# Driverless outdoor sweeper

**Who needs it**
- Rental firms that hire out machines to parks, campuses and factory yards. Hirers lack drivers, and machines come back knocked and dirty.
- It sweeps litter and dust on mapped routes by itself, among pedestrians.

**Work**
- Sweep at least 1,000 mm wide at 4.5 km/h.
- Hold 50 L of litter, weighing up to 60 kg, and 50 L of water to lay dust.
- Run 6 h on a charge at an average draw of 800 W, on 24 V to suit the depots' 50 A chargers.
- Fully loaded, climb short ramps of 8° and pass over shallow humps 30 mm high.
- Turn right round within 3.0 m.

**Size and mass**
- At most 1,900 mm long and 1,350 mm high; passes 1,300 mm gates.
- At most 450 kg empty, for the vans' tail lifts.

**Safety and surroundings**
- If its front touches someone, it pushes with no more than 250 N and stops before a hard part reaches them.
- Emergency stop to ISO 13850.
- Rain, sun and wet grit; electrical units to IP54 or better.
- People lean on it: 500 N sideways at roof height must bend nothing for good.

**Handling**
- One person empties it without lifting, pulling or pushing with at most 150 N.
- Wear parts are changed with hand tools; damaged outer panels are replaced singly.

**Business**
- 300 machines a year.
- Factory cost at most EUR 13,000; tooling at most EUR 200,000 in all.
- The maker is a mid-sized machine builder that welds, machines, paints and assembles. Suppliers offer castings, forgings, plastic and rubber mouldings, composites, sheet and tube work, electronics and standard drives.

**Design reasoning**

## What the load and the ramp ask
I allow 395 kg empty. With 60 kg each of litter and water that makes 515 kg, or 5,050 N. On 8° the wheels must push 5,050 × sin 8° + 2 % rolling drag = 804 N. By estimate, 2,100 N rests on the front wheel when the machine stands level.

Six hours at 800 W is 4.8 kWh, so the battery is 24 V, 200 Ah.

## Layout: brooms below, stores above

| Question | Chosen | Alternative | Why it loses |
|---|---|---|---|
| Picking up | Roller broom, two side brushes, fan for dust only | Suction alone | A 600 × 20 mm mouth at 25 m/s and 3 kPa needs about 1,800 W at half efficiency |
| Steering | One driven front wheel, turning ±90° | Four wheels, 35° lock | On the same wheelbase it needs 4.2 m to turn |
| Driving | The same single wheel | Two driven rear wheels and a castor | Two braked drives cost more than one and a 200 W servo; to be costed again with brakes on the rear wheels |
| Battery | Lithium iron phosphate, 48 kg | Lead, about 137 kg | The machine would weigh 484 kg |
| Stores | Battery, tank and filter in a row on the deck | The row behind the hopper | It adds about 900 mm to 1,706 mm |
| Emptying | Hopper slides down to the floor | Lift-out bin | Bin and litter weigh 80 kg |

At full lock the machine turns about the middle of its rear axle. The bumper's front is 1,308 mm from there, so it needs 2,616 mm. The rear wheels run on stub axles, which leave the space between them to the hopper.

## One wheel pulls and steers
- **Traction.** The tyre's radius is 146 mm, so the ramp takes 804 N × 0.146 m = 117 Nm. The 800 W hub drive gives 70 Nm continuously and 160 Nm at peak. Ramps above about 4° are therefore climbed on the peak rating.
- **Steering.** Turning a standing 100 mm tyre takes about 0.8 × 2,100 N × 25 mm = 42 Nm. Servo, 30:1 gearbox and 4:1 gears give 60 Nm, and 150 Nm at peak.
- **Kingpin.** A side force of 1,680 N, 324 mm below the lower bearing's middle, bends the 35 mm section to 129 MPa. S235 this thick yields at 225 MPa; fatigue at the shoulder is still to be worked out.
- **Stops.** A 12 mm pin meets stops at ±93°, before the wheel's leads come taut. Peak torque loads it with 150 Nm / 56 mm = 2,700 N.

## Brooms that ride over humps
The 280 mm roller turns at 500 rpm. Its tips run at 7.3 m/s and throw litter over the roller into the hopper. The 400 W motor drives it 4:1 by toothed belt and gives 7 Nm. It sits almost over the arms' pivot, so the lift barely carries it. The rest needs about 26 Nm; the actuator gives 750 N × 75 mm = 56 Nm.

A 28 mm slot in the rod end lets a hump raise the broom freely. The side brushes float the same way. Each has a 90 W worm gearmotor giving 6 Nm, or 27 N at the tips. Its lift gives 85 Nm.

The fan needs 1 Nm at 2,800 rpm, about 290 W, and draws through two cartridges of 2.5 m² each.

## A hopper nobody lifts
Unlatched, the hopper's back sinks 12 mm, until it rests on acetal skids. Pulled, it slides down an 18° track onto its own wheels. Friction is the brake: at 0.25, drawing 785 N off the 5° seats takes 785 × (0.25 − tan 5°) = 128 N. Pushing it back empty takes 107 N.

## A bumper that gives way
Each stay runs in two acetal glides 385 mm apart. A push on the bar's end, 404 mm off centre, jams it only at a friction of 385 / (2 × 404) = 0.48; acetal has 0.2 to 0.3. Two springs of 1.0 N/mm push with 96 N at rest and 196 N after 50 mm.

Near obstacles the machine must creep at 0.15 m/s. A 0.1 s delay takes 15 mm and braking with 70 Nm another 12 mm. That is 27 mm of the 45 mm left once the contact edge has tripped.

## Materials and processes at 300 a year
The tooling limit decides the skin. Injection moulds for flanks over a metre long would use up most of it, so large shells are vacuum-formed on one-sided tools. Only small pods and fittings get injection moulds.

| Pieces | Material | Process | What it asks of the shape |
|---|---|---|---|
| Deck, walls, arms, hopper, filter hood | S235 | Laser, brake, weld | Flat patterns; tabs and slots locate the frame's main plates |
| Hoops, hopper handle | S235 tube | Bent | One radius each |
| Kingpin, stub axles, bearing cups | S235 | Turned | Bearing seats in one grip where possible |
| Steering gears, roller stubs | C45 | Turned; gears hobbed, stubs milled | Keyed seats |
| Flanks, panels, roof, hood, tail | ABS, painted | Vacuum-formed, trimmed | 3.5 mm wall; wheel-arch lips bonded on |
| Light covers | PC | Vacuum-formed | 2 mm wall |
| Camera and sensor pods | ASA | Injection-moulded | 3 mm wall, 1.5° draft |
| Water tank, lidar bridge | HDPE | Rotomoulded | 5 mm wall, generous radii |
| Aprons, seals | Rubber, foam | Mostly die-cut | Flat sheet |

Drives with their drivers, actuators, battery, brushes, filters, sensors and computer are bought; the control board is made to our own layout. A roof lidar on a bridge sees over the body; a second one watches from the nose.

## Leads and hoses
Cores of 35 mm² run from the battery through a 150 A fuse and two contactors. The wheel drive's leads lie in a loose 450 mm loop on a tray that turns with the fork; full lock takes 370 mm. Hoses of 8 mm bore join tank, pump and drain cock.

The roof button, bumper edge and hopper switch open a two-channel safety controller. Resetting it moves nothing.

## Building and servicing
The frame is welded and coated first. Then come the roller, bumper, side-brush arms, steering and rear wheels. Roof and bridge are screwed on from below before the stores go in. Tank and filter enter from behind, the battery from the front. Flanks, tail, fascia and hood follow, then cartridges and side panels, and last nose, brushes and hopper.

For a new roller, the right lower panel, idler arm and chamber door come off. The cartridges slide out behind the right upper panel.

## Check against the brief
- **Swept width:** met by geometry. Lowered 3°, the brushes touch across 1,100 mm; 1,000 mm is asked.
- **Speed:** met, 5 km/h on the level against 4.5 km/h.
- **Mapped routes:** not shown; the navigation software is to be written and tested.
- **Litter:** to be tested. The hopper holds 70 L gross, but only 37 L level with its mouth's sill; the rest must heap up behind. If it doesn't, the sill must rise by about 48 mm.
- **Water:** met, about 59 L for 50 L. The pump stops with some 8 L left.
- **24 V and chargers:** met, with a 50 A socket.
- **6 h at 800 W:** met only by a new battery, by calculation. It uses the battery's whole 4.8 kWh and leaves no reserve, so the battery must grow; its size and place are to be worked out. With every broom and the fan at full rating the draw nears 1,200 W, which gives 4 h.
- **Ramp:** torque met for short climbs. Grip is to be tested: the wheel needs a friction of about 0.46, which wet leaves may not give. If it slips, the rear wheels must drive instead; with more load on them, they need about 0.25.
- **Humps:** met, 43 mm under the side plates for 30 mm. With a worn-out broom the belt guard hangs at 31 mm, but it rises with the broom.
- **Turning:** met, 2,616 mm of 3,000 mm.
- **Size:** met, 1,706 mm of 1,900 mm long, 1,172 mm over the brushes for 1,300 mm gates, 1,199 mm of 1,350 mm high.
- **Mass:** not shown. The 395 kg is an allowance, 55 kg under the limit, and pieces still to come add to it. All are to be summed, and the first machine is to be weighed.
- **Touch:** missed as yet. In the middle, at a creep on the level, the bumper meets it by calculation, with at most 196 N and 27 mm. At 4.5 km/h the delay alone takes 125 mm, so a safety-rated outdoor scanner and speed monitor must enforce the creep. Missed at the bar's ends: there a glide friction of 0.25 raises the springs' 150 N after 27 mm to 150 / (1 − 0.25 / 0.48) = 313 N. Down an 8° ramp the brake must give about 131 Nm, and the drive must hold the creep until it grips, since 0.1 s of free rolling nearly doubles the speed; to be tested. Both rear wheels must have brakes that share this; locked, the three need a friction of (131 / 0.146) / (5,050 × cos 8°) = 0.18 to stop in time and tan 8° = 0.14 to hold. The bumper covers 840 mm of the width, so beyond it the sensors must see. The bar must reach 930 mm, past the brush blocks, and run on ball-bearing rollers: at a friction of 0.05, to be tested in wet grit, its ends push with at most 196 / (1 − 0.05 / 0.41) = 223 N.
- **Emergency stop:** to be assessed to ISO 13850, with the reach to the single roof button and the stopping distance.
- **IP54:** the drives and controllers are rated IP55 or better. The body is open below, so the control board's cover and the charging socket are to be tested.
- **Sun and wet grit:** not shown. The ABS shells are painted, but light covers and bridge need UV-stabilised grades; bushes and glides need a trial in grit.
- **Leaning:** met for the hoops by calculation: 500 N on four legs, 663 mm above the deck, gives 55 MPa. At the roof's rear edge, 519 mm behind the hoops' middle, twist adds 500 × 519 / (4 × 339) = 191 N to each leg's 125 N: at most 139 MPa, where the tube yields at 235 MPa. The roof's adhesive beds are to be tested.
- **Emptying:** partly missed. The hopper comes out without lifting, but is then shovelled out or tipped over by hand; a flap under its mouth must let the litter be raked out. The forces are to be tested: a friction of 0.3 raises the pull to 167 N, and at 0.1 it takes 168 N to hold a full hopper back on the slope. The seats must fall 10°, for 785 × (0.3 − tan 10°) = 97 N, but at 0.1 they no longer hold a full hopper, so a brake that grips unless its lever is held must act from there down to the floor.
- **Wear parts:** met for brooms, belt, filters, aprons and skids. The front tyre is part of the wheel drive, and changing it is to be tested.
- **Single panels:** missed at the top, where roof, hatch and shoulders are bonded into one cover, so that one knock can cost all four. They must be screwed on singly; where the screws sit and how they are reached is to be worked out. Side panels and hood come off singly. A flank brings its bonded liner with it, once fascia, tail and hood, which lap over it, are off. The light band taped across flank and roof must be peeled off first; it must be split where they meet, and the leads to its two parts are to be worked out.
- **Cost and tooling:** not costed; both sums are due before release, against EUR 13,000 and EUR 200,000. The single wheel drive, untooled sheet steel and formed shells serve them.

## Next
The model that follows doesn't yet have the safety scanner and speed monitor, the rear brakes, the larger battery, the UV-stabilised light covers and bridge, the longer bumper bar on rollers, the singly screwed roof, hatch and shoulders, the split light band, or the hopper's flap, steeper seats and brake. All must be worked out, tested and costed before its release.

design.py (build123d, millimetres) builds the pieces and their assembly, and ends with product, the parts list, where each made piece names the folder of its shop programs. Its other words: bodies: what moves as one, the first standing still; joins: how the copies of a body hold; joints: a tree, each at 0 in the pose drawn; after: joints that move first; holds_by: the pair that keeps a setting, or hand, or load; stops: copies that meet at the end of a range; loops: pins that close a linkage; couples: gears, screws, belts and cables; followers: pushed along until they touch; rolls: how it runs on the floor; springs: their two ends; cables: drawn only; order: each copy with the way it comes from, and how far; show: about six seconds of the product at work; comes_out: pulls right out; along: threaded on before the wire is fixed; carries: the load of its use; yearly: how many are made in a year; spec: the ratings, loads, sizes and flows of such a product; drives: what moves each axis; tools: tool points with their payload; tolerances: datums, sizes and fits that matter, by piece. Part 1 of 7:

FILE: design.py
"""Driverless outdoor sweeper, three wheels, 24 V. x: to its left, -y: ahead, z: up; origin on the floor under the rear axle."""
import math
from functools import cache

from build123d import *
from build123d.topology import SkipClean


def tan(angle):
    return math.tan(math.radians(angle))


def polar(length, angle):
    return length * math.cos(math.radians(angle)), length * math.sin(math.radians(angle))


# ---------------------------------------------------------------- body lines
ROW = 50  # the rows below stand at this step: heights from z = 0, lengths from y = NOSE_ROW
NOSE_ROW = -1200
HALF_WIDTH = (441, 443, 446, 450, 453, 455, 455, 455, 455, 455, 452, 448, 442, 434, 425, 416, 406, 395, 383, 370, 356, 341, 325)
FRONT_LINE = (-1125,) * 9 + (-1120, -1110, -1101, -1088, -1071, -1051, -1027, -999, -968, -934, -897, -858, -817, -774)
REAR_LINE = (340, 340, 340, 341, 343, 346, 348, 348, 348, 348, 348, 346, 342, 338, 335, 331, 326, 320, 312, 302, 290, 276, 260)
ROOF_LINE = (960, 969, 978, 986, 994, 1001, 1008, 1014, 1019, 1024, 1028, 1031, 1033, 1035, 1036, 1037, 1038, 1038, 1038, 1038, 1037, 1035, 1033, 1030, 1026, 1021, 1016, 1011, 1005, 999, 992, 985, 977)
CHIN_LINE = (258, 258, 258, 258, 258, 258, 257, 243, 216, 166, 116, 76, 36, 0, -20, -20, -20)  # the edge that rolls under
WAIST_Y, WAIST_R_FRONT, WAIST_R_REAR = -520, 5000, 5800  # the flanks are barrelled in plan
CROWN_R_FRONT, CROWN_R_REAR, CROWN_R_ROOF = 1900, 2600, 1450
CORNER_FRONT, CORNER_REAR, CORNER_ROOF = (125, 160), (85, 140), 115  # how far the rounding reaches: across, along; down
CORNER_FULLNESS = 2.4
CHIN_TUCK, CHIN_REACH = 28, 60
HAUNCH_Y, HAUNCH_Z, HAUNCH_A, HAUNCH_B, HAUNCH_STEP, HAUNCH_BLEND = 340, -100, 785, 705, 10, 42  # the raised rear quarter
ARCH_R, FLARE_R, FLARE_STEP, ARCH_LIP_X, ARCH_LIP_T, ARCH_SPAN = 173, 246, 8, 392, 4, (14.5, 202)  # the lip runs over the wheel from behind, degrees
SHELL_T, LENS_T, SEAM, BOND = 3.5, 2, 2, 0.15  # formed wall, lens wall, gap between shells, glue line
LED_T, LED_RIM, LED_HOLE = 1.2, 2, 10  # the LED sheet under each lens, the lens's rim round it, its lead's hole
LENS_GAP, LINER_FACE, LINER_BACK = LED_T + 2 * BOND, SHELL_T + BOND, 2 * SHELL_T + BOND
LIP, LIP_RELIEF, LINER_CHIN, LINER_SILL, LINER_TOP = 12, 0.2, 272, 288, 863  # liners are bonded inside flanks and roof; the next shell lies on their lip
LINER_WINDOW = ((138, 754, 20), (-422, 754, 220), (-649, 597, 570), (-792, 406, 12), (-80, 406, 300), (60, 446, 120), (138, 520, 40))
LOFT_FOOT, LOFT_WAIST, LOFT_STEP, LOFT_DOME, BODY_MID_Y = 170, 674, 18, 36, -390
BAND_SLOPE, BAND_TOP, BAND_FOOT = 23.4, 1072, 1007  # the light band's edges, by their heights over the rear axle
BAND_WIDTH = (BAND_TOP - BAND_FOOT) * math.cos(math.radians(BAND_SLOPE))
BAND_END_Y, FLANK_STEP_Y, LAMP_X = -294, -560, 263
HOOD_SEAM_Y, TAIL_SEAM_Y, SHOULDER_Z, HATCH_X = -550, 187, 880, 155
FASCIA_SEAM_Y, FASCIA_SEAM_LEAN, CHIN_Z = -969, 10.3, 260
SILL_Z, TAIL_FOOT_Z, TAIL_BOX = 79, 188, (425, 322, 1003.5)
UPPER_PANEL = ((168, 786, 36), (-432, 786, 250), (-672, 620, 600), (-858, 374, 26), (-90, 374, 240), (105, 460, 160), (168, 464, 26))  # y, z, radius
LOWER_PANEL = ((-125, 180, 0), (-216, 322, 36), (-784, 322, 52), (-784, 60, 0), (-125, 60, 0))
UPPER_SCREWS = ((135, 769), (-128, 769), (-626, 620), (-806, 392), (-575, 391), (-339, 391), (-104, 393), (133, 479), (151, 617))  # y, z
STAY_SCREW, LOWER_SCREWS = (-375, 769), ((-228, 302), (-767, 236))
SILL_SCREWS, FINGER_NOTCH = ((-188, 112), (-584, 117)), (-288, 374, 68, 20)
HOOD_SCREW, TAIL_SCREW = (-873, 728), (208, 214)
FLANK_SONARS, FRONT_SONARS, FRONT_SONAR_Z = ((-853, 506), (143, 428)), (148, 358), 503
SCOOP_W, SCOOP_H, SCOOP_Z, SCOOP_FLOOR_Y, SCOOP_CROWN_R, SCOOP_LEAN = 466, 62, 420, -1110, 2000, 3  # the recess round the number plate
SCOOP_FLARE = ((22, 6.3), (24.5, 3.9), (27.4, 2), (30.6, 0.7), (42, -1.5))  # its wall: how far out, how deep under the skin
PORT_X, PLATE_W, PLATE_H, PLATE_SCREW_X = 205, 266, 74, 119
BAY_HALF, BAY_KNEE, BAY_TOP_HALF, BAY_TOP, BAY_R, BAY_Y, BAY_SILL = 318, 560, 290, 832, 95, 275, 425  # the tail's recess
BAY_FLARE = ((11, 11.2), (13, 7.7), (15.7, 4.8), (18.9, 2.4), (22.6, 0.8), (33, -1.4))
CONSOLE_Y, CONSOLE_DRAFT, CONSOLE_EDGE_R = 320, 28, 8
CONSOLE = ((197, 438, 40, 1, 1), (197, 582, 38, -1, 1), (148, 582, 6, -1, -1), (148, 798, 40, -1, 1))  # half its foot: x, z, radius, way inward, convex
SCREEN_W, SCREEN_H, SCREEN_Z = 162, 98, 703
FLAP_W, FLAP_H, FLAP_Z = 134, 128, 542
REAR_SONAR_X, REAR_SONAR_Z, REAR_BOSS_X = 148, 508, 359
TAIL_LAMP_HALF, TAIL_LAMP_SEAM, TAIL_LAMP_Z = 318, (188, 200), (890, 942)
SONAR_D, LEAD_HOLE, BEZEL_D, BEZEL_HOLE, BEZEL_T = 20, 20, 36, 25, 1
BRIDGE_Y, BRIDGE_TOP, BRIDGE_SPAN_R, BRIDGE_FOOT_X, BRIDGE_FOOT_Z = -332, 1131, 305, 243, 986
BRIDGE_HALF, BRIDGE_LEAN, TUNNEL_TOP, TUNNEL_R, BRIDGE_T = 117, 19, 1102, 162, 5
BRIDGE_BEVEL, BRIDGE_SCOOP, BRIDGE_SCOOP_SIZE = 11, (224, 1018, 50), (50, 92)  # the hollow's floor: x, z and slope; its half axes
STOP_BUTTON_Y, FILLER_Y = -51, 120
CAMERA_Y, CAMERA_Z, CAMERA_LEAN, CAMERA_BASE = -938, 922, 12, 64
CAMERA_BLEND, SHOULDER_BLEND, BLEND_EDGE = (12, 7), (9, 5), 2  # the pods' fillets end in a blunt edge
DEPTH_CAMERA = (84, 20, 14)
SHOULDER_POD, BROW_TIP, BROW_CAMERA_Z, REAR_BOSS_Y, REAR_BOSS_D = (362, -390, 960), (286, 993), 972, 329, 54
BROW_FRONT = (220, 480)  # where the brow runs into the roof, and that line's radius
POD_T, DRAFT = 3, 1.5  # moulded wall and its draft
INDICATOR_LEAD_X, SIDE_LEAD_Y, TAIL_LEAD_X = 300, -780, 230  # where the lamps' leads go in
STRAP_L, STRAP_W, STRAP_T, STRAP_BED, TONGUE_AT, HOOK_AT = 80, 50, 4, 32, (180, 604), (140, -566)  # they hold the hood's front and rear edge
WASHER_D, WASHER_T, INSERT_FLANGE = 13, 1.6, 12
BUSH_D, SHAKER_WAY, LIDAR_LEAD = 20, -200, 30  # where leads pass sheet steel, with their plugs on
BED_T, BED_GAP, DEEP_BED_T, DEEP_BED_GAP = 3, 2.3, 5, 4.3  # beds of elastic adhesive take up the shells' curve

# ---------------------------------------------------------------- stock
T_SHIM, T_THIN, T_SHEET, T_PLATE, T_HEAVY, T_DECK, T_THICK, T_RUBBER = 1.21, 1.9, 3.42, 4.76, 6.35, 7.94, 9.53, 4
CLEAR = {3: 3.4, 4: 4.5, 5: 5.5, 6: 6.6, 8: 9, 10: 11}  # clearance holes; tapped holes stand at the thread's diameter
PRESS = 0.012  # how much a ball bearing's ring grips its seat, on the diameter (m5, N7)
TAPER_PRESS = 0.02  # the same for a tapered roller bearing, whose play is set by its nut
SLIP = 0.02  # play of a seat that a ring or a hub slides on, on the diameter
DOWEL_PRESS, DOWEL_PLAY = 0.02, 0.03  # a dowel's two holes, under and over its diameter
PITCH = {3: 0.5, 4: 0.7, 5: 0.8, 6: 1, 8: 1.25, 10: 1.5, 12: 1.75}

# ---------------------------------------------------------------- frame
DECK_TOP, DECK_REAR, WALL_X, BULKHEAD_Y = 375, 268, 312, -712
DECK_Z, WALL_OUT, BULKHEAD_FRONT = DECK_TOP - T_DECK, WALL_X + T_HEAVY, BULKHEAD_Y - T_DECK
DECK_EDGE = ((322, -1070, 40), (406, -960, 60), (426, -760, 200), (426, -300, 200), (398, 165, 100), (380, 238, 12), (322, 238, 6), (322, DECK_REAR, 3))
WALL_EDGE = ((DECK_REAR, DECK_Z), (DECK_REAR, 228, 8), (162, 228, 30), (125, 66, 15), (72, 43, 15), (-140, 61), (-158, 61, 5), (-158, 102, 4), (-640, 102, 20), (BULKHEAD_Y, 140), (BULKHEAD_Y, DECK_Z))
TAB_L, TAB_H, TAB_PLAY = 24, T_DECK - 1, 0.3  # tabs in slots locate the plates for welding
WALL_TABS, RAIL_TABS, BULKHEAD_TABS = (-500, 130), (-760, -1035), (-250, 250)
MOTOR_NOTCH, ARCH_HALF, ARCH_TOP = (-696, -545, 246), 146, 290
CHAMBER_FRONT, CHAMBER_REAR, CHAMBER_FOOT, CHAMBER_KNEE = -592, -224, 72, (-542, 250)
LITTER_Z, FLAP_SLITS = 120, range(-250, 251, 100)  # the front flap is long and slit: litter pushes in under it, and what the broom throws stays in
DOOR_SCREWS, DOOR_LIFT, KEYHOLE_D = ((-556, 150), (-524, 300), (-250, 300), (-208, 200)), 9, 12  # the doors lift off their slackened screws
SKIRT_Y, SKIRT_Z, STRIP_Z, STRIP_W, STRIP_HOLES = (-605, -165), 2, 82, 20, (-180, -60, 60, 180)
FLAP_STRIP_L, SKIRT_STRIP_L, SKIRT_STRIPS, SKIRT_HOLES, SKIRT_NOTCH = 440, 84, (-107, 107), (-27, 27), (54, 61)
RAIL_X, RAIL_FRONT, BAND_Z, BAND_FRONT, BAND_R = 178, -1060, (177, 242), -1135, 52
HOOP_X, HOOP_Y, HOOP_D, HOOP_WALL, HOOP_R = 332, (-402, -262), 31.75, 2.4, 100
HOOP_TOP = BRIDGE_FOOT_Z - T_PLATE - HOOP_D / 2
BRIDGE_SCREWS = [(x, y) for x in (-196, 196) for y in (-34, 34)]
CARRIER_W, CARRIER, CARRIER_BEDS = 120, ((-455, 1026), (-162, 1026), (10, 1013.9), (175, 964), (240, 964)), (-405, -260, -95, -12)  # under the roof and its stop button: y and z of its top
TAIL_HANGER_AT, TAIL_HANGER_W, TAIL_HANGER_BED, TAIL_HANGER_Y = (40, 932), 40, 40, 222  # two hangers are bonded in the top of the tail, and screwed under the carrier's end
CARRIER_POSTS, STAY_W = [(x, BRIDGE_Y + y) for x in (-40, 40) for y in (-100, 100)], 30
SEAT_W, SEAT_L, SEAT_TOP, SEAT_SCREWS = 180, 120, 1141, [(x, y) for x in (-72, 72) for y in (-44, 44)]
CROSS_W, CROSS_H, CROSS_WALL, POST_D, POST_L = 25.4, 50.8, 3, 15.875, 134
CHOCK, CHOCK_W, CHOCK_LEAD, BATTERY_PLAY = 56, 38.1, 40, 1
BRACKET_W, BRACKET_DOWN, BRACKET_IN, BRACKET_HOLE = 30, 40, 60, 46
RIB_Y, RIB_DEPTH, RIB_HEAD = 22.05, 30, 75  # two ribs take each stub axle's moment up to the deck
CABLE_HOLE, BULKHEAD_WAY, CABLE_WAYS = 32, (-141, 325), ((345, -790), (-345, -790), (115, -1015), (-115, -1015), (141, -870), (-141, -778), (-350, -200))

# ---------------------------------------------------------------- wheels and steering
WHEEL_R, TYRE_W, TRACK, RIM_R = 146, 85, 797, 96
AXLE_D, AXLE_SHOULDER, AXLE_SPAN = 25, 372, 48  # two bearings 6205
STEER_Y, FRONT_TYRE_W, STEER_RANGE = -900, 100, 90
FORK_HALF, FORK_W, FORK_Z, HUB_BOLT_R, SPIGOT_D = 58, 90, 300, 30, 24
TRAY_R, TRAY_WAY, TRAY_HOLE = 145, (-92, -58), 44  # the wheel drive's leads lie on it in a loop
KINGPIN_D, KING_BEARING_D, KING_BEARING_W, KING_BEARING_Z = 35, 62, 18, (315, 362)  # 32007 X
HOUSING_Z, HOUSING_D, HOUSING_FLANGE_D, HOUSING_BOLT_R = 313, 76, 114, 48
MODULE, GEAR_TEETH, PINION_TEETH, GEAR_W, GEAR_HUB, GEAR_BORE, PINION_BORE = 2, 72, 18, 16, 8, 32, 16
GEAR_Z, GEAR_HUB_R, BACKLASH = KING_BEARING_Z[1] + KING_BEARING_W, 26, 0.12
GEAR_TOP, SERVO_Y = GEAR_Z + GEAR_HUB + GEAR_W, STEER_Y + MODULE * (GEAR_TEETH + PINION_TEETH) / 2
STAND_HALF, STAND_H, STAND_FOOT, STAND_Y, SERVO_BOLT_R, ENCODER_EAR = 84, 50, 34, (-981, -770), 26, 38
STAND_TOP, STEER_DOWEL, STAND_DOWEL_Y = DECK_TOP + STAND_H, (6, 12), -875  # dowels keep the gears' centres
STOP_PIN, STOP_PIN_R, STOP_PLATE, STOP_ANGLE = (12, 30), 56, (40, 14), STEER_RANGE + 3  # a pin in the gear meets two stops before the wheel drive's leads come taut

# ---------------------------------------------------------------- roller broom
ROLLER_Y, ROLLER_R, ROLLER_HALF, CORE_D, CORE_BORE = -385, 140, 288, 96, 60
PIVOT, PIVOT_D, ROLLER_LIFT, ROLLER_SINK = (-615, 205), 22.225, 13, 10  # degrees up and down: it follows 39 mm of wear
ARM_X, STUB_D, CUP_D, CUP_L, CUP_BOLT_R, CUP_THREAD, CUP_DRILL = 327, 20, 69, 32, 29.5, 12, 16  # two bearings 6204 a side
ARM_OUT, PULLEY_X, PULLEY_W = ARM_X + T_HEAVY, 341, 22
BELT_PITCH, PULLEY_TEETH, BELT_SPAN, BELT_ANGLE, MOTOR_BOLT_R, BELT_TAKE_UP = 5, (18, 72), 284.2, 144.5, 40, 8  # HTD 800-5M-15
MOTOR_AT = (ROLLER_Y + polar(BELT_SPAN, BELT_ANGLE)[0], ROLLER_R + polar(BELT_SPAN, BELT_ANGLE)[1])
GUARD_R, GUARD_T, GUARD_POST_L, GUARD_GAP, GUARD_POSTS = (70, 28), 2, 36, 4.5, (105, 205)  # the belt's guard; its posts by their way from the roller
RAM_IN, RAM_STROKE, RAM_SLOT, RAM_EYE_W = 142, 40, 28, 19.5  # lift actuators: pin to pin drawn in; the slot in the rod's end lets a broom ride up and down on the road
RAM_PIN_D, RAM_PIN_L, RAM_BOSS_L, RAM_BOSS_HOLE = 10, 20, 11, 14.3
RAM_TOP_Z, ROLLER_RAM, LEVER_X = 345, (-690, 185), -268  # the roller's actuator pushes on a lever beside the right bush, so that it hardly bends the pivot bar

# ---------------------------------------------------------------- side brushes
BRUSH_X, BRUSH_Y, BRUSH_Z, BRUSH_TIP = 360, -905, 183, 6  # where the shaft leaves the cradle, and its lean
BRUSH_R, BRUSH_DROP, BLOCK_R, BLOCK_TOP, BLOCK_H, BRUSH_BOLT_R, TUFTS = 226, 158, 103, 26, 22, 36, 120
CRADLE_X, CRADLE_W, CRADLE_L, CRADLE_H, CRADLE_SCREWS, CRADLE_SWING = 345, 92, 96, 72, ((-22, 42), (22, 42)), 24
GEARBOX_SCREWS = [(x, y) for x in (-38, 8) for y in (-30, 30)]
BRUSH_PIVOT, BRUSH_PIN_D, BRUSH_LIFT, BRUSH_SINK, BRUSH_RAM, BRUSH_RAM_L = (-745, 290), 16, 10, 6, (-828, 212), 192
BRUSH_ARM_HALF = CRADLE_W / 2 - T_SHEET

# ---------------------------------------------------------------- nose and bumper
NOSE_AT, NOSE_TIP, NOSE_HALF, NOSE_H, NOSE_R, NOSE_DEPTH, NOSE_SHELF, NOSE_SCREWS = (-1196, 312), 8, 127, 126, 100, 62, 10, ((-80, 208), (80, 208))
LIDAR_D, LIDAR_H, LIDAR_CAP = 98, 61, 14
LIDAR_DOWEL, LIDAR_PINS = (4, 8), ((0, -32), (0, 32))  # they clock the lidars
SEAT_PEG_D = LIDAR_DOWEL[0] - 0.4  # the roof seat's moulded pegs, at their tips, leave room for its shrinkage
BUMPER_Z, BUMPER_FRONT, BUMPER_R, BUMPER_HALF, BUMPER_TUBE, EDGE_DEPTH = 119, -1308, 850, 29.6, 25.4, 20  # half: degrees of arc
SLEEVE_Y, SLEEVE_TUBE, STAY_TUBE, STAY_WALL, TUBE_WALL, HANGER_W = (-1110, -700), 25.4, 19.05, 1.9, 1.5, 40
GLIDE_L, GLIDE_FLANGE, GLIDE_PLAY = 25, 3, 0.5  # each stay runs in two acetal glides, 385 apart: a push on the bar's end would jam it only at a friction of 0.48
BUMPER_STROKE, STAY_BOLT_Y, STAY_BOLT_D, STAY_BOLT_L, SLEEVE_HOLE, STAY_SLOT = 50, -770, 8, 30, 8.2, 9.525  # the stop is a shoulder screw, whose nut seats on the shoulder and draws nothing together
BUMPER_SPRING = {"wire": 1.6, "outer": 14, "active_coils": 34, "free_length": 198, "fitted_length": 150}  # inside the stay: 50 N at rest and 100 N home
SPRING_SEAT, STAY_PIN = (14.8, 10), (5, 18)  # its rear seat lies on the stop, its front seat on a pin across the stay
STAY_REAR, SPRING_REAR = SLEEVE_Y[1] + GLIDE_FLANGE + 10, STAY_BOLT_Y - STAY_BOLT_D / 2 - SPRING_SEAT[1]
SPRING_FRONT = SPRING_REAR - BUMPER_SPRING["fitted_length"]
STAY_PIN_Y = SPRING_FRONT - SPRING_SEAT[1] - STAY_PIN[0] / 2
STAY_X, NOZZLE_AT, NOZZLE_BEND, NOZZLE_TURN = RAIL_X - T_HEAVY / 2, (-1020, 205), 55, 238  # the tips are set on the road just ahead of the brushes

# ---------------------------------------------------------------- hopper
# Unlatched, the hopper sinks on to its two skids, off pegs and seals, and rests there. Pulled, it slides down its tracks and lands on its wheels and floor rollers.
HOPPER_HALF, HOPPER_BACK_HALF, HOPPER_Y, HOPPER_Z, HOPPER_HEEL = 286, 310.5, (-150, 335), (97, 360), 34  # its back covers the tracks beside it
HOPPER_SINK, HOPPER_TILT, TRACK_FALL, RAMP_SEAT_FALL, HOPPER_TRAVEL = 1.3, 0.7, 18, 5, 204  # degrees: tipped on the seats and on the ramps, the slopes; then its way down
OPENING, OPENING_Y, TOP_SEAL_W, PLUG_D, HOPPER_DRAIN_Y = (508, 332, 35), 48, 16, 20, 270  # it is open on top, where the deck shuts it, and has a plug for wash water
MOUTH, MOUTH_Z, MOUTH_RIM, SEAL_T, SEAL_FITTED = (540, 108), 289, 17, 10, 7
MOUTH_Y = HOPPER_Y[0] - SEAL_FITTED
RUNNER_AT, GUIDE_AT, RUNNER_D, RUNNER_W, RUNNER_HUB = (-178, 93.5), (-178, 160), 50, 20, 12  # the nose's rollers, for the floor and for the rails
HOPPER_RAIL_W, HOPPER_RAIL_L, KEEPER_L, KEEPER_PLAY = 18, 250, 190, 1.5
SKID_AT, SKID_D, SKID_T, SKID_SCREWS = (100, 312), 32, 20, ((0, 0), (0, 20))  # under the load's middle
RAMP_W, RAMP_Y, RAMP_LEAD = 20, (60, 330), (32, 15)  # the ramps' tails are cut back, and lead the hopper in from 21 to either side
PEGS, PEG_D, PEG_SPIGOT = ((200, 250), (-200, 250)), 16, 10  # the latch draws two cones up into the deck
HANDLE_X, HANDLE_Y, HANDLE_TOP, HANDLE_D, HANDLE_WALL, HANDLE_R = 258, 308, 806, 25.4, 2, 52
HANDLE_SUNK, HANDLE_STAY_Z = 190, 180  # the legs go on through the lid to a stay in each corner
CASTOR_AT, CASTOR_D, CASTOR_W, CASTOR_GAP, CASTOR_FORK_W = (252, 116), 95, 34, 36.5, 64
TYPE_PLATE, TYPE_PLATE_AT = (78, 50, 3), (169, 302)
LATCH_Z, LATCH_PLATE, LATCH_BASE_T, LATCH_OUT, BAIL_PIN, BAIL_HALF, BAIL_REST = 292, (106, 146), 4, 22, (-1, -19), 22, 64  # the bail's pin lies past centre
LATCH_Y, LATCH_OPEN, HOOK_LIP = HOPPER_Y[1] + T_PLATE, 150, 8  # open, it pays out 32: the hopper sinks 12, and the slack bail stands clear over the hook's lip
LATCH_SCREWS = [(x, z) for x in (-12, 12) for z in (24, 40)]

# ---------------------------------------------------------------- air, water and electrics
FILTER_Y, FILTER, DUCT, FILTER_SHELF = 52, (500, 290, 119), (460, 250), 68
CARTRIDGE_D, DUCT_WEB = FILTER[1] / 2, 40  # two cartridges, so that each slides out through the right side panel's opening
BOX_HALF, BOX_DEPTH, BOX_H, BOX_RIM, FOOT, FAN_X, FAN_BOLT_R, FAN_INLET, CLINCH_D = 250.5, 291, 274, 22, 26, 132, 146, 110, 8.7
SHAKER, SHAKER_X, SHAKER_STUDS, STUD_L, KNOB_Z = (70, 60, 52), -130, [(-12, side * CARTRIDGE_D / 2) for side in (1, -1)], 105, (45, BOX_H + 10)
SPONGE_T, SHAKER_Z, FILTER_PAD = 6, FILTER_SHELF + SEAL_FITTED + FILTER[2], (200, 40, 15)  # the pad on the door keeps both cartridges home
STUD_NUT_H, STUD_WASHER_T = 4, 1.6  # a jam nut locks each stud in the shaker's frame, and the spring stands on its washer
FILTER_SPRING_Z = T_HEAVY + STUD_NUT_H + STUD_WASHER_T
FILTER_SPRING = {"wire": 2.5, "outer": 16, "active_coils": 13, "free_length": 80, "fitted_length": round(BOX_H - T_SHEET - SHAKER_Z - FILTER_SPRING_Z, 2)}  # 190 N each
TANK, TANK_Y, TANK_T, TANK_R, TANK_BELLY, TIE_Y, TIE_W = (560, 274, 450), -305, 5, 30, 8, -332, 50
TIE_PLAY, TANK_PAD, TANK_PAD_FITTED, BUFFER, BUFFER_Z = 6, (200, 40, 20), 14, (36, 16), 35  # the tank lies in foam at its top and round its foot, which takes the moulding's 1 % and its growth
TANK_DRAIN, HAND_HOLE, HAND_HOLE_Z, LEVEL_AT = (225, 65), 110, 340, (190, 65)  # a drain in its floor; a hand hole in front, under the hood; a float switch that stops the pump 20 over the outlet
HATCH_THREAD, HATCH_PITCH, HATCH_NECK, HATCH_GRIP = 102, 4, 16, 12  # the hand hole's screw plug
DRAIN_WAY, DRAIN_COCK, DRAIN_COCK_AT = (-180, 340), (24, 36, 24), (-128, 95)  # the drain's hose goes through the side plate to a cock under the left sill
BATTERY, BATTERY_Y, PAD_T, PAD_FITTED = (520, 240, 220), -605, 8, 6
SHELF_TOP = DECK_TOP + BATTERY[2] + PAD_FITTED + T_PLATE
BOARD, BOARD_AT, BOARD_HOLES, STANDOFF_H = (130, 90, 1.6), (-45, -665), [(x, y) for x in (-60, 60) for y in (-40, 40)], 12
HEADERS = {name: (x, y) for names, y in ((("Supply", "Pump", "Valve", "Shaker", "Lamps", "Indicators"), 34), (("Computer", "Drivers", "Sonars left", "Sonars right", "Relay", "Beeper"), -34))
           for name, x in zip(names, range(-45, 46, 18))}
COVER, COVER_GAP, COVER_POST_X, GASKET_W, LEAD_D, ENTRY = (176, 106, 16), 5.5, 73, 10, 5, (104, 14)  # the board's cover: size and corner, its rim in the gasket, a slot that the plugs pass
HOPPER_SWITCH, MAIN_SWITCH, RESET_BUTTON, PENDANT_SOCKET, BARB_L, BARB_Z = (-274, 228), (0, -36), (-42, -36), (42, -36), 14, 16
BARB_D, TANK_BARB_D, FILL_BARB_D = 6, 8, 23  # barbs behind the pump, at both ends of the tank's 8 x 11 hoses, and for the filler's hose
DRIVER = (124, 86, 46)
DECK_UNITS = {"Traction driver": (DRIVER, (240, -815)), "Steering driver": (DRIVER, (240, -925)), "Roller driver": (DRIVER, (-240, -815)), "Fan driver": (DRIVER, (-240, -925)),
              "Brush driver": (DRIVER, (0, -1026)), "Contactor": ((56, 58, 70), (-368, -640)), "Fuse holder": ((56, 36, 34), (-368, -565)), "Water valve": ((36, 40, 58), (362, -585)), "Pump": ((56, 150, 66), (364, -106)),
              "Branch fuse box": ((124, 56, 50), (-225, -1005)), "Second contactor": ((56, 58, 70), (-368, -736)), "Beeper": ((50, 44, 40), (215, -1005))}
SHELF_UNITS = {"Computer": ((160, 190, 62), (145, -605)), "Safety relay": ((70, 46, 70), (-192, -675)), "Converter": ((100, 64, 34), (-45, -545)), "Router": ((84, 76, 30), (-180, -560))}
EAR, EAR_T, SOCKET = 8, 3, 11
BRIDGE_WELL_X, LIDAR_FOOT, PLATE_OUT, FLAP_PIN = 129, 1138, 6, (FLAP_H / 2 - 16, -9)
TOP, BOTTOM = (Align.CENTER, Align.CENTER, Align.MAX), (Align.CENTER, Align.CENTER, Align.MIN)
SHOULDER_THREAD, GEARBOX_H, BRUSH_GRIP = {8: (6, 11), 10: (8, 13), 16: (12, 18)}, 64, 100  # ISO 7379: a shoulder screw's thread and its length


# ================================================================ the skin
def along(row, at):
    """The fair curve that a row of sizes steers."""
    s = min(max(at / ROW, 1), len(row) - 2.000001)
    k, t = int(s), s % 1
    a, b, c, d = row[k - 1:k + 3]
    return (a * (1 - t) ** 3 + b * (3 * t ** 3 - 6 * t * t + 4) + c * (3 * t * (1 + t - t * t) + 1) + d * t ** 3) / 6


def ease(t):
    t = min(max(t, 0), 1)
    return t * t * (3 - 2 * t)


def outside(x, y, z):
    """Over 0 outside the body, under 0 inside: flanks, nose, tail and roof, rounded into each other."""
    tuck = CHIN_TUCK * ease((along(CHIN_LINE, y - NOSE_ROW) - z) / CHIN_REACH + 0.5)
    haunch = (abs((y - HAUNCH_Y) / HAUNCH_A) ** 2.4 + abs((z - HAUNCH_Z) / HAUNCH_B) ** 2.4) ** (1 / 2.4)
    relief = HAUNCH_STEP * ease((1 - haunch) * HAUNCH_B / HAUNCH_BLEND + 1)
    relief += FLARE_STEP * ease((FLARE_R - math.hypot(y, z - WHEEL_R)) / (FLARE_R - ARCH_R))
    barrel = (y - WAIST_Y) ** 2 / (2 * (WAIST_R_FRONT if y < WAIST_Y else WAIST_R_REAR))
    across = CORNER_FRONT[0] + (CORNER_REAR[0] - CORNER_FRONT[0]) * ease((y - WAIST_Y) / 900)
    faces = ((abs(x) - along(HALF_WIDTH, z) + barrel - relief + tuck) / across,
             (along(FRONT_LINE, z) + x * x / (2 * CROWN_R_FRONT) + tuck - y) / CORNER_FRONT[1],
             (y - along(REAR_LINE, z) + x * x / (2 * CROWN_R_REAR)) / CORNER_REAR[1],
             (z - along(ROOF_LINE, y - NOSE_ROW) + x * x / (2 * CROWN_R_ROOF)) / CORNER_ROOF)
    return sum(max(1 + f, 0) ** CORNER_FULLNESS for f in faces) ** (1 / CORNER_FULLNESS) - 1


def on_skin(start, way, reach=900):
    """Where a line from inside leaves the body, and the outward normal there."""
    (x, y, z), (u, v, w), near, far = start, Vector(way).normalized(), 0, reach
    for _ in range(21):
        s = (near + far) / 2
        near, far = (near, s) if outside(x + u * s, y + v * s, z + w * s) > 0 else (s, far)
    x, y, z = x + u * s, y + v * s, z + w * s
    return Vector(x, y, z), Vector(*(outside(x + a, y + b, z + c) - outside(x - a, y - b, z - c) for a, b, c in ((0.1, 0, 0), (0, 0.1, 0), (0, 0, 0.1)))).normalized()


def on_side(y, z, side=1):
    return on_skin((0, y, z), (side, 0, 0))


def on_front(x, z):
    return on_skin((x, WAIST_Y, z), (0, -1, 0))


def on_rear(x, z):
    return on_skin((x, -200, z), (0, 1, 0))


def on_top(x, y):
    return on_skin((x, y, LOFT_WAIST), (0, 0, 1))


def seat(spot, depth=0.0, toward=None):
    """A place on the skin with z along the normal, so deep under it."""
    point, normal = spot
    toward = Vector(toward) if toward else Vector(0, 0, 1).cross(normal) if abs(normal.Z) < 0.9 else Vector(1, 0, 0)
    return Location(Plane(point - normal * depth, x_dir=toward - normal * toward.dot(normal), z_dir=normal))


def ring_loft(rings, ruled=False, parts=1):
    def wire(points):
        if parts == 1:
            return Wire([Edge.make_spline(points, periodic=True, parameters=list(range(len(points) + 1)))])
        step, around = len(points) // parts, points * 3
        runs = [around[first - 1:first + step + 2] for first in range(len(points), 2 * len(points), step)]
        return Wire([Edge.make_spline(run[1:-1], tangents=[(run[2] - run[0]) / 2, (run[-1] - run[-3]) / 2], parameters=list(range(step + 1)), scale=False) for run in runs])

    return Solid.make_loft([wire(points) for points in rings], ruled)


@cache
def body_rings():
    plan = RectangleRounded(880, 1450, 130).wire()
    aims = [plan.position_at(k / 120) for k in range(120)]
    rings = [[on_skin((0, BODY_MID_Y, z), aim) for aim in aims] for z in range(LOFT_FOOT, LOFT_WAIST, LOFT_STEP)]
    for k in range(LOFT_DOME):
        flat, up = polar(1, 88 * k / (LOFT_DOME - 1))
        rings.append([on_skin((0, BODY_MID_Y, LOFT_WAIST), (aim.X * flat, aim.Y * flat, 400 * up)) for aim in aims])
    return rings


@cache
def body(depth=0.0):
    """The whole body as one solid, so deep under its skin."""
    rings = [[p - n * depth for p, n in ring] for ring in body_rings()]
    for k, z in ((0, LOFT_FOOT), (-1, sum(p.Z for p in rings[-1]) / len(rings[-1]))):
        rings[k] = [Vector(p.X, p.Y, z) for p in rings[k]]
    return ring_loft(rings)


def hollow(outer, inner):
    """The wall between two solids that stand on the same foot."""
    feet = [s.faces().filter_by(GeomType.PLANE).sort_by(Axis.Z)[0] for s in (outer, inner)]
    walls = [f for s, foot in zip((outer, inner), feet) for f in s.faces() if not f.is_same(foot)]
    return Solid(Shell([*walls, Face(feet[0].outer_wire(), [feet[1].outer_wire()])])).fix()


@cache
def side_rows():
    rows = []
    for z in range(SILL_Z - 21, 950, 14):
        front = -1000 + 520 * max((z - 610) / 340, 0) ** 2
        rows.append([on_side(front + (TAIL_SEAM_Y + 48 - front) * k / 80, z) for k in range(81)])
    return rows


@cache
def side_wall(outer, inner=None, relief=0.0):
    """The left side between two depths under the skin; without the second, solid. relief sinks its face where fascia and tail lie on it."""
    def rows(depth, sunk=0.0):
        ends = [[p - Vector(depth / n.X, 0, 0) for p, n in side_rows()[k]] for k in (0, -1)]
        lips = lambda p: ease((fascia_seam(p.Z, 70)[0] - p.Y) / 60) + ease((p.Y - TAIL_SEAM_Y + 60) / 50)
        return [ends[0], *([p - n * (depth + sunk * lips(p)) for p, n in row] for row in side_rows()[1:-1]), ends[1]]

    back = rows(inner) if inner is not None else [[Vector(WALL_X - 100, p.Y, p.Z) for p in row] for row in rows(outer)]
    spline = lambda row: Edge.make_spline(row, parameters=list(range(len(row))))
    return Solid.make_loft([Wire([spline(a), Edge.make_line(a[-1], b[-1]), spline(b[::-1]), Edge.make_line(b[0], a[0])]) for a, b in zip(rows(outer, relief), back)])


def outline(corners):
    """A flat face from corners (u, v) or (u, v, radius)."""
    face = Face(Wire.make_polygon([c[:2] for c in corners]))
    for corner in corners:
        if len(corner) > 2 and corner[2]:
            face = face.fillet_2d(corner[2], [face.vertices().sort_by_distance((*corner[:2], 0))[0]])
    return face if face.normal_at().Z > 0 else -face


def grown(face, by):
    return Face(face.outer_wire().offset_2d(by, kind=Kind.INTERSECTION)) if by else face


def through(plane, sketch, start, end):
    """The prism of a flat shape, from start to end along the plane's normal."""
    return Solid.extrude(plane.offset(start) * sketch.face(), plane.z_dir * (end - start))


def band_z(y, edge=BAND_TOP):
    return edge + y * tan(BAND_SLOPE)


def fascia_seam(z, gap=0.0):
    return FASCIA_SEAM_Y + gap + (z - CHIN_Z) * tan(FASCIA_SEAM_LEAN), z


def band_meets_seam(edge, gap=0.0):
    return fascia_seam((band_z(FASCIA_SEAM_Y + gap - CHIN_Z * tan(FASCIA_SEAM_LEAN), edge)) / (1 - tan(BAND_SLOPE) * tan(FASCIA_SEAM_LEAN)), gap)


def band_end():
    """The two corners at the rear end of the light band."""
    back, up = polar(BAND_WIDTH, 90 + BAND_SLOPE)
    return (BAND_END_Y + back, band_z(BAND_END_Y, BAND_FOOT) + up, 24), (BAND_END_Y, band_z(BAND_END_Y, BAND_FOOT))


def drilled(holes):
    """Cutters for holes (place, diameter) through a shell."""
    return [place * Solid.make_cylinder(d / 2, 24, Plane.XY.offset(-14)) for place, d in holes]


def trimmed(wall, keep, holes=(), windows=()):
    """A formed wall, trimmed to a prism, with its windows and holes."""
    with BuildPart() as shell:
        add(wall)
        add(keep, mode=Mode.INTERSECT)
        if holes or windows:
            add([*windows, *drilled(holes)], mode=Mode.SUBTRACT)
    return shell.part


def other_hand(left):
    with BuildPart() as right:
        add(mirror(left, Plane.YZ, mode=Mode.PRIVATE))
    return right.part


def both(places, turn=1):
    """Places on the left side, then their mates on the right; turn -1 mirrors their y in place of their x."""
    flip = lambda v: Vector(-v.X, v.Y, v.Z)
    return [*places, *(Location(Plane(flip(p.origin), x_dir=flip(p.x_dir) * turn, z_dir=flip(p.z_dir))) for p in map(Plane, places))]


def recess(rim, floor_y, way, flare, depth, count, parts=1):
    """A hollow in nose (way -1) or tail (+1), lofted from its floor out over a rim that follows the skin; depth gives the far side of the wall."""
    wire, columns = rim.wire(), []
    for k in range(count):
        p, normal = wire.position_at(k / count), wire.tangent_at(k / count).cross(Vector(0, 0, 1))
        skin = lambda out: way * (on_rear if way > 0 else on_front)(p.X + normal.X * out, max(p.Y + normal.Y * out, TAIL_FOOT_Z))[0].Y
        line = [Vector(0, way * floor_y), *(Vector(out, skin(out) - under) for out, under in flare)]
        square = [Vector(1, 0) * (b - a).Y / (b - a).length - Vector(0, 1) * (b - a).X / (b - a).length for a, b in zip(line, line[1:])]
        square = [Vector(0, -1), *square, square[-1]]
        line = [q + (a + b) * depth / (1 + a.dot(b)) for q, a, b in zip(line, square, square[1:])]
        line.append(Vector(line[-1].X, way * floor_y + 100))
        columns.append([Vector(p.X + normal.X * q.X, way * q.Y, p.Y + normal.Y * q.X) for q in line])
    return ring_loft([list(ring) for ring in zip(*columns)], ruled=True, parts=parts)


def scoop_floor(depth=0.0):
    """The crowned floor of the recess round the number plate."""
    return Pos(0, SCOOP_FLOOR_Y, SCOOP_Z) * Rot(-SCOOP_LEAN, 0, 0) * Pos(0, SCOOP_CROWN_R, 0) * Solid.make_cylinder(SCOOP_CROWN_R - depth, 300, Plane.XY.offset(-150))


def on_scoop(x):
    return Pos(0, SCOOP_FLOOR_Y, SCOOP_Z) * Rot(-SCOOP_LEAN, 0, 0) * Pos(0, SCOOP_CROWN_R, 0) * Rot(0, 0, math.degrees(x / SCOOP_CROWN_R)) * Pos(0, -SCOOP_CROWN_R, 0) * Rot(90, 0, 0)


@cache
def nose_body(depth=0.0):
    rim = Pos(0, SCOOP_Z) * RectangleRounded(SCOOP_W, SCOOP_H, SCOOP_H / 2 - 1)
    return body(depth) - (recess(rim, SCOOP_FLOOR_Y + 32, -1, SCOOP_FLARE, depth, 90) - scoop_floor(depth))


def console(depth, relief):
    """The raised console in the tail's recess."""
    def section(y):
        inset = (y - BAY_Y) * tan(CONSOLE_DRAFT) + (depth + relief) / math.cos(math.radians(CONSOLE_DRAFT))
        half = [(x - inset, z + up * inset, r - bulge * inset) for x, z, r, up, bulge in CONSOLE]
        return Plane.XZ.offset(-y) * outline(half + [(-x, z, r) for x, z, r in half[::-1]])

    with BuildPart() as boss:
        loft([section(BAY_Y - 8), section(CONSOLE_Y - depth)], ruled=True)
        fillet(boss.faces().sort_by(Axis.Y)[-1].edges(), CONSOLE_EDGE_R - depth + 3 * relief)
    return boss.part


@cache
def tail_body(depth=0.0, relief=0.0):
    """relief takes a little more off the recess's slopes, as on a forming tool, or leaves a little on, as under a glue line."""
    half = [(BAY_HALF, 0, BAY_R), (BAY_HALF, BAY_KNEE, 1500), (BAY_TOP_HALF, BAY_TOP, BAY_R)]
    rim = outline(half + [(-x, z, r) for x, z, r in half[::-1]])
    flare = [(out + relief, under + 0.7 * relief * (under > 0)) for out, under in BAY_FLARE]
    return body(depth) - (recess(rim, BAY_Y, 1, flare, depth, 120, 8) - console(depth, relief))


def holes(points, d):
    """Round holes in the open sketch."""
    add([Pos(*p) * Face(Wire.make_circle(d / 2)) for p in points], mode=Mode.SUBTRACT)


def slots(points, w, h):
    """Slots for tabs of that section, in the open sketch."""
    add([Pos(*p) * Face(Wire.make_rect(w + TAB_PLAY, h + TAB_PLAY)) for p in points], mode=Mode.SUBTRACT)


def tabs(places, edge):
    """Tabs on the upper edge of the open sketch."""
    add([Pos(u, edge) * Face(Wire.make_rect(TAB_L, 2 * TAB_H)) for u in places])


def ring_of(r, count, start=45, about=(0, 0)):
    return [tuple(a + b for a, b in zip(about, polar(r, start + 360 * k / count))) for k in range(count)]


def folded(line, t, r=None):
    """The section of a bent sheet from its middle line; r is the inside radius of the bends."""
    points, r, sides = [Vector(*p) for p in line], r or round(1.25 * t), []
    ways = [(b - a).normalized() for a, b in zip(points, points[1:])]
    for hand in (1, -1):
        side = []
        for p, a, b in zip(points, [ways[0], *ways], [*ways, ways[-1]]):
            q, turn = p + Vector(0, 0, hand).cross(a + b) * t / 2 / (1 + a.dot(b)), a.cross(b).Z * hand
            side.append((q.X, q.Y, 0 if abs(turn) < 1e-6 else r if turn > 0 else r + t))
        sides.append(side)
    return outline(sides[0] + sides[1][::-1])


def hat(half, height, foot, t):
    """A hat section on z = 0: inside half width, height over all."""
    x, low, high = half + t / 2, t / 2, height - t / 2
    return folded([(-x - foot, low), (-x, low), (-x, high), (x, high), (x, low), (x + foot, low)], t)


def turned(*corners):
    """Revolves a half section (radius, z) about z in the open part."""
    add(Solid.revolve(Plane.XZ * outline(corners), 360, Axis.Z))

def round_hull(*discs):
    """The outline that is drawn tight round discs (x, y, r), given counter-clockwise."""
    normals = []
    for (x, y, r), (u, v, s) in zip(discs, discs[1:] + discs[:1]):
        normals.append(math.degrees(math.atan2(v - y, u - x) - math.acos((r - s) / math.hypot(u - x, v - y))))
    rim = lambda disc, angle: Vector(*disc[:2]) + Vector(*polar(disc[2], angle))
    edges = []
    for k, disc in enumerate(discs):
        first, last = normals[k - 1], normals[k]
        edges.append(Edge.make_three_point_arc(rim(disc, first), rim(disc, first + (last - first) % 360 / 2), rim(disc, last)))
        edges.append(Edge.make_line(rim(disc, last), rim(discs[(k + 1) % len(discs)], last)))
    return Face(Wire(edges))


# ================================================================ places on the skin
def at(x, y, z, way=(0, 0, 1), across=None):
    """A place whose z points the given way."""
    return Location(Plane((x, y, z), x_dir=across or ((0, 1, 0) if abs(Vector(way).normalized().X) > 0.99 else (1, 0, 0)), z_dir=way))


def spot(place, x=0.0, y=0.0, z=0.0):
    return (place * Pos(x, y, z)).position


def rise(place, x, y, depth):
    """How far the surface at that depth stands over a point of the place's plane."""
    point, normal = on_skin(spot(place, x, y, -30), Plane(place).z_dir, 70)
    return (point - spot(place, x, y)).dot(Plane(place).z_dir) - depth / normal.dot(Plane(place).z_dir)


def bonded(skin_spot, toward, first, last, width):
    """A flat face against the inside of the shells, from first to last along toward."""
    place = seat(skin_spot, SHELL_T, toward)
    ends = [spot(place, x, 0, rise(place, x, 0, SHELL_T)) for x in (first, last)]
    way, normal = (ends[1] - ends[0]).normalized(), Plane(place).z_dir
    place = Location(Plane(place.position, x_dir=way, z_dir=normal - way * way.dot(normal)))
    return place * Pos(0, 0, min(rise(place, first + (last - first) * k / 6, y, SHELL_T) for k in range(7) for y in (-width / 2, 0, width / 2)) - 0.03)


def washer_on(place):
    """Where a rubber washer on that axis beds on the outside."""
    return place * Pos(0, 0, rise(place, 0, 0, 0.1))


def behind_liner(place, r):
    """Where a flat face of that radius beds on the liner's back."""
    return place * Pos(0, 0, min(rise(place, x, y, LINER_BACK) for x, y in [(0, 0), *ring_of(r, 8)]) - 0.1)


def stay_place():
    """The one panel screw that goes on into the frame: its axis lies square to the hoop."""
    point, normal = on_side(*STAY_SCREW)
    return seat((point, Vector(normal.X, 0, normal.Z).normalized()), toward=(0, 1, 0))


def strap(skin_spot, toward, gap):
    return bonded(skin_spot, toward, -STRAP_L / 2, STRAP_L / 2, STRAP_W) * Pos(0, 0, -gap)


def bracket_place(skin_spot, depth):
    """A body bracket on the deck: its back on the shell, x along the wall, y inward."""
    point, normal = skin_spot
    flat = Vector(normal.X, normal.Y).normalized()
    place = seat((point, flat), depth)
    gap = min(rise(place, x, y, depth) for x in (-BRACKET_W / 2, 0, BRACKET_W / 2) for y in (-18, 0, 18)) - BED_GAP
    origin = spot(place, 0, 0, gap)
    return Location(Plane((origin.X, origin.Y, DECK_TOP), x_dir=(-flat.Y, flat.X, 0), z_dir=(0, 0, 1)))


UPPER_AT, LOWER_AT, (HOOD_SCREW_AT, TAIL_SCREW_AT) = ([seat(on_side(y, z)) for y, z in screws] for screws in (UPPER_SCREWS, LOWER_SCREWS, (HOOD_SCREW, TAIL_SCREW)))
LINER_SCREWS, STAY_SCREW_AT = [*UPPER_AT, *LOWER_AT, HOOD_SCREW_AT, TAIL_SCREW_AT], stay_place()
SILL_POSTS = [seat(on_side(y, z), SHELL_T + 0.05) for y, z in SILL_SCREWS]
BRACKET_Z = DECK_TOP - BRACKET_DOWN / 2
BRACKET_ON = ("Flank liner",) * 3 + ("Fascia", "Fascia", "Tail")
BRACKETS = both([*(bracket_place(on_side(y, BRACKET_Z), LINER_BACK) for y in (-688, -500, 162)),
                 *(bracket_place(s, SHELL_T) for s in (on_side(-1005, BRACKET_Z), on_front(295, BRACKET_Z), on_side(222, BRACKET_Z)))], -1)
TONGUES, HOOKS = both([strap(on_front(*TONGUE_AT), (0, 0, 1), BED_GAP)]), both([strap(on_top(*HOOK_AT), (0, 1, 0), DEEP_BED_GAP)])
FLANK_SONAR_AT = [seat(on_side(y, z)) for y, z in FLANK_SONARS]
MID_SONAR_AT, BEZEL_AT = (seat(on_front(x, FRONT_SONAR_Z)) for x in FRONT_SONARS)
CONSOLE_SONAR_AT, BOSS_SONAR_AT = at(REAR_SONAR_X, CONSOLE_Y, REAR_SONAR_Z, (0, 1, 0)), at(REAR_BOSS_X, REAR_BOSS_Y, REAR_SONAR_Z, (0, 1, 0))
BAND_MID = (BAND_TOP + BAND_FOOT) / 2
FRONT_LED_AT = [seat(on_skin((x, WAIST_Y, band_z(WAIST_Y, BAND_MID)), (0, -1, -tan(BAND_SLOPE)))) for x in (0, INDICATOR_LEAD_X, -INDICATOR_LEAD_X)]
SIDE_LED_AT = seat(on_side(SIDE_LEAD_Y, band_z(SIDE_LEAD_Y, BAND_MID)))
TAIL_LED_AT = [seat(on_rear(x, sum(TAIL_LAMP_Z) / 2)) for x in (0, TAIL_LEAD_X, -TAIL_LEAD_X)]
CAMERA_AT = Pos(0, CAMERA_Y, CAMERA_Z) * Rot(90 - CAMERA_LEAN, 0, 0)
SIDE_CAMERA_AT, REAR_CAMERA_AT = at(*SHOULDER_POD, (1, 0, 0)), at(0, BROW_TIP[0] - 6, BROW_CAMERA_Z, (0, 1, 0))
STOP_BUTTON_AT, FILLER_AT = seat(on_top(0, STOP_BUTTON_Y)), seat(on_top(0, FILLER_Y))
LEAD_HOLES = {"Hood": [seat(on_skin(spot(CAMERA_AT, 0, 8, -150), Plane(CAMERA_AT).z_dir))], "Roof": both([seat(on_side(*SHOULDER_POD[1:]))]),
              "Tail": [seat(on_rear(0, BROW_CAMERA_Z))]}


def sized(places, d):
    return [(place, d) for place in places]


def shell_holes(name):
    """The drilled holes of a shell: place and diameter."""
    screws = {"Upper panel": [*UPPER_AT, STAY_SCREW_AT], "Lower panel": [*LOWER_AT, *SILL_POSTS], "Hood": both([HOOD_SCREW_AT]), "Tail": both([TAIL_SCREW_AT])}
    others = {"Flank": sized(FLANK_SONAR_AT, SONAR_D) + [(SIDE_LED_AT, LED_HOLE)],
              "Fascia": sized(both([MID_SONAR_AT]), SONAR_D) + sized(both([BEZEL_AT]), BEZEL_HOLE) + sized(FRONT_LED_AT, LED_HOLE) + sized([on_scoop(x) for x in (PORT_X, -PORT_X)], LEAD_HOLE),
              "Tail": sized(TAIL_LED_AT, LED_HOLE), "Roof": [(STOP_BUTTON_AT, 22.5)], "Roof hatch": [(FILLER_AT, 25)]}
    return sized(screws.get(name, ()), CLEAR[6]) + others.get(name, []) + sized(LEAD_HOLES.get(name, ()), LEAD_HOLE)


def liner_holes(*shells):
    """A liner's holes: those of its shells, a size larger, and in a flank's the seats of the inserts."""
    screws = [*sized(LINER_SCREWS, 7), (STAY_SCREW_AT, CLEAR[6])] if "Flank" in shells else []
    return [(place * Pos(0, 0, -LINER_FACE), d) for place, d in screws + [(place, math.floor(d + 1)) for name in shells for place, d in shell_holes(name)]]


# ================================================================ formed shells (all but roof, hood and fascia drawn where they sit on the robot)
def from_side(corners, start=-500, end=500):
    return through(Plane.YZ, outline(corners) if isinstance(corners, list) else corners, start, end)


def from_behind(sketch, start, end):
    return through(Plane.XZ, sketch, -end, -start)


@cache
def plain_wall():
    return hollow(body(), body(SHELL_T))


@cache
def lens_wall():
    return hollow(body(-LENS_GAP - LENS_T), body(-LENS_GAP))


@cache
def led_wall():
    return hollow(body(-BOND - LED_T), body(-BOND))


def side_outline():
    """The whole side, seen from the left: under the band and the shoulder, between the seams, over wheel and brush."""
    chin = [(y, along(CHIN_LINE, y - NOSE_ROW) + 2) for y in range(-680, -950, -30)]
    with BuildSketch() as side:
        with BuildLine():
            edge = Spline((-650, SILL_Z), *chin, fascia_seam(CHIN_Z, SEAM / 2))
            corner, rear, ledge, low = band_meets_seam(BAND_TOP, SEAM / 2), TAIL_SEAM_Y - SEAM / 2, SHOULDER_Z - SEAM / 2, BAND_FOOT - SEAM / 2
            step = [(FLANK_STEP_Y, band_z(FLANK_STEP_Y, height)) for height in (BAND_TOP, low)]  # under the light band
            Polyline(edge @ 1, corner, *step, ((ledge - low) / tan(BAND_SLOPE), ledge), (rear, ledge), (rear, TAIL_FOOT_Z), (0, TAIL_FOOT_Z), (0, SILL_Z), edge @ 0)
        make_face()
        fillet(side.vertices().sort_by_distance((*step[1], 0))[0], 7)
        with Locations((0, WHEEL_R)):
            Circle(ARCH_R, mode=Mode.SUBTRACT)
    return side.sketch.faces().sort_by(SortBy.AREA)[-1]


def flank_outline():
    keep = side_outline() - grown(outline(UPPER_PANEL), SEAM / 2) - grown(outline(LOWER_PANEL), SEAM / 2) - Pos(*FINGER_NOTCH[:2]) * SlotOverall(*FINGER_NOTCH[2:])
    return keep.faces().sort_by(SortBy.AREA)[-1]


def upper_panel_outline():
    return grown(outline(UPPER_PANEL), -SEAM / 2)


def lower_panel_outline():
    return (side_outline() & grown(outline(LOWER_PANEL), -SEAM / 2)).face()


def side_band_outline():
    return outline([band_meets_seam(BAND_FOOT, SEAM / 2), band_meets_seam(BAND_TOP, SEAM / 2), *band_end()])


@cache
def make_flank_left():
    return trimmed(side_wall(0, SHELL_T), from_side(flank_outline(), 0), shell_holes("Flank"))


def make_flank_right():
    return other_hand(make_flank_left())
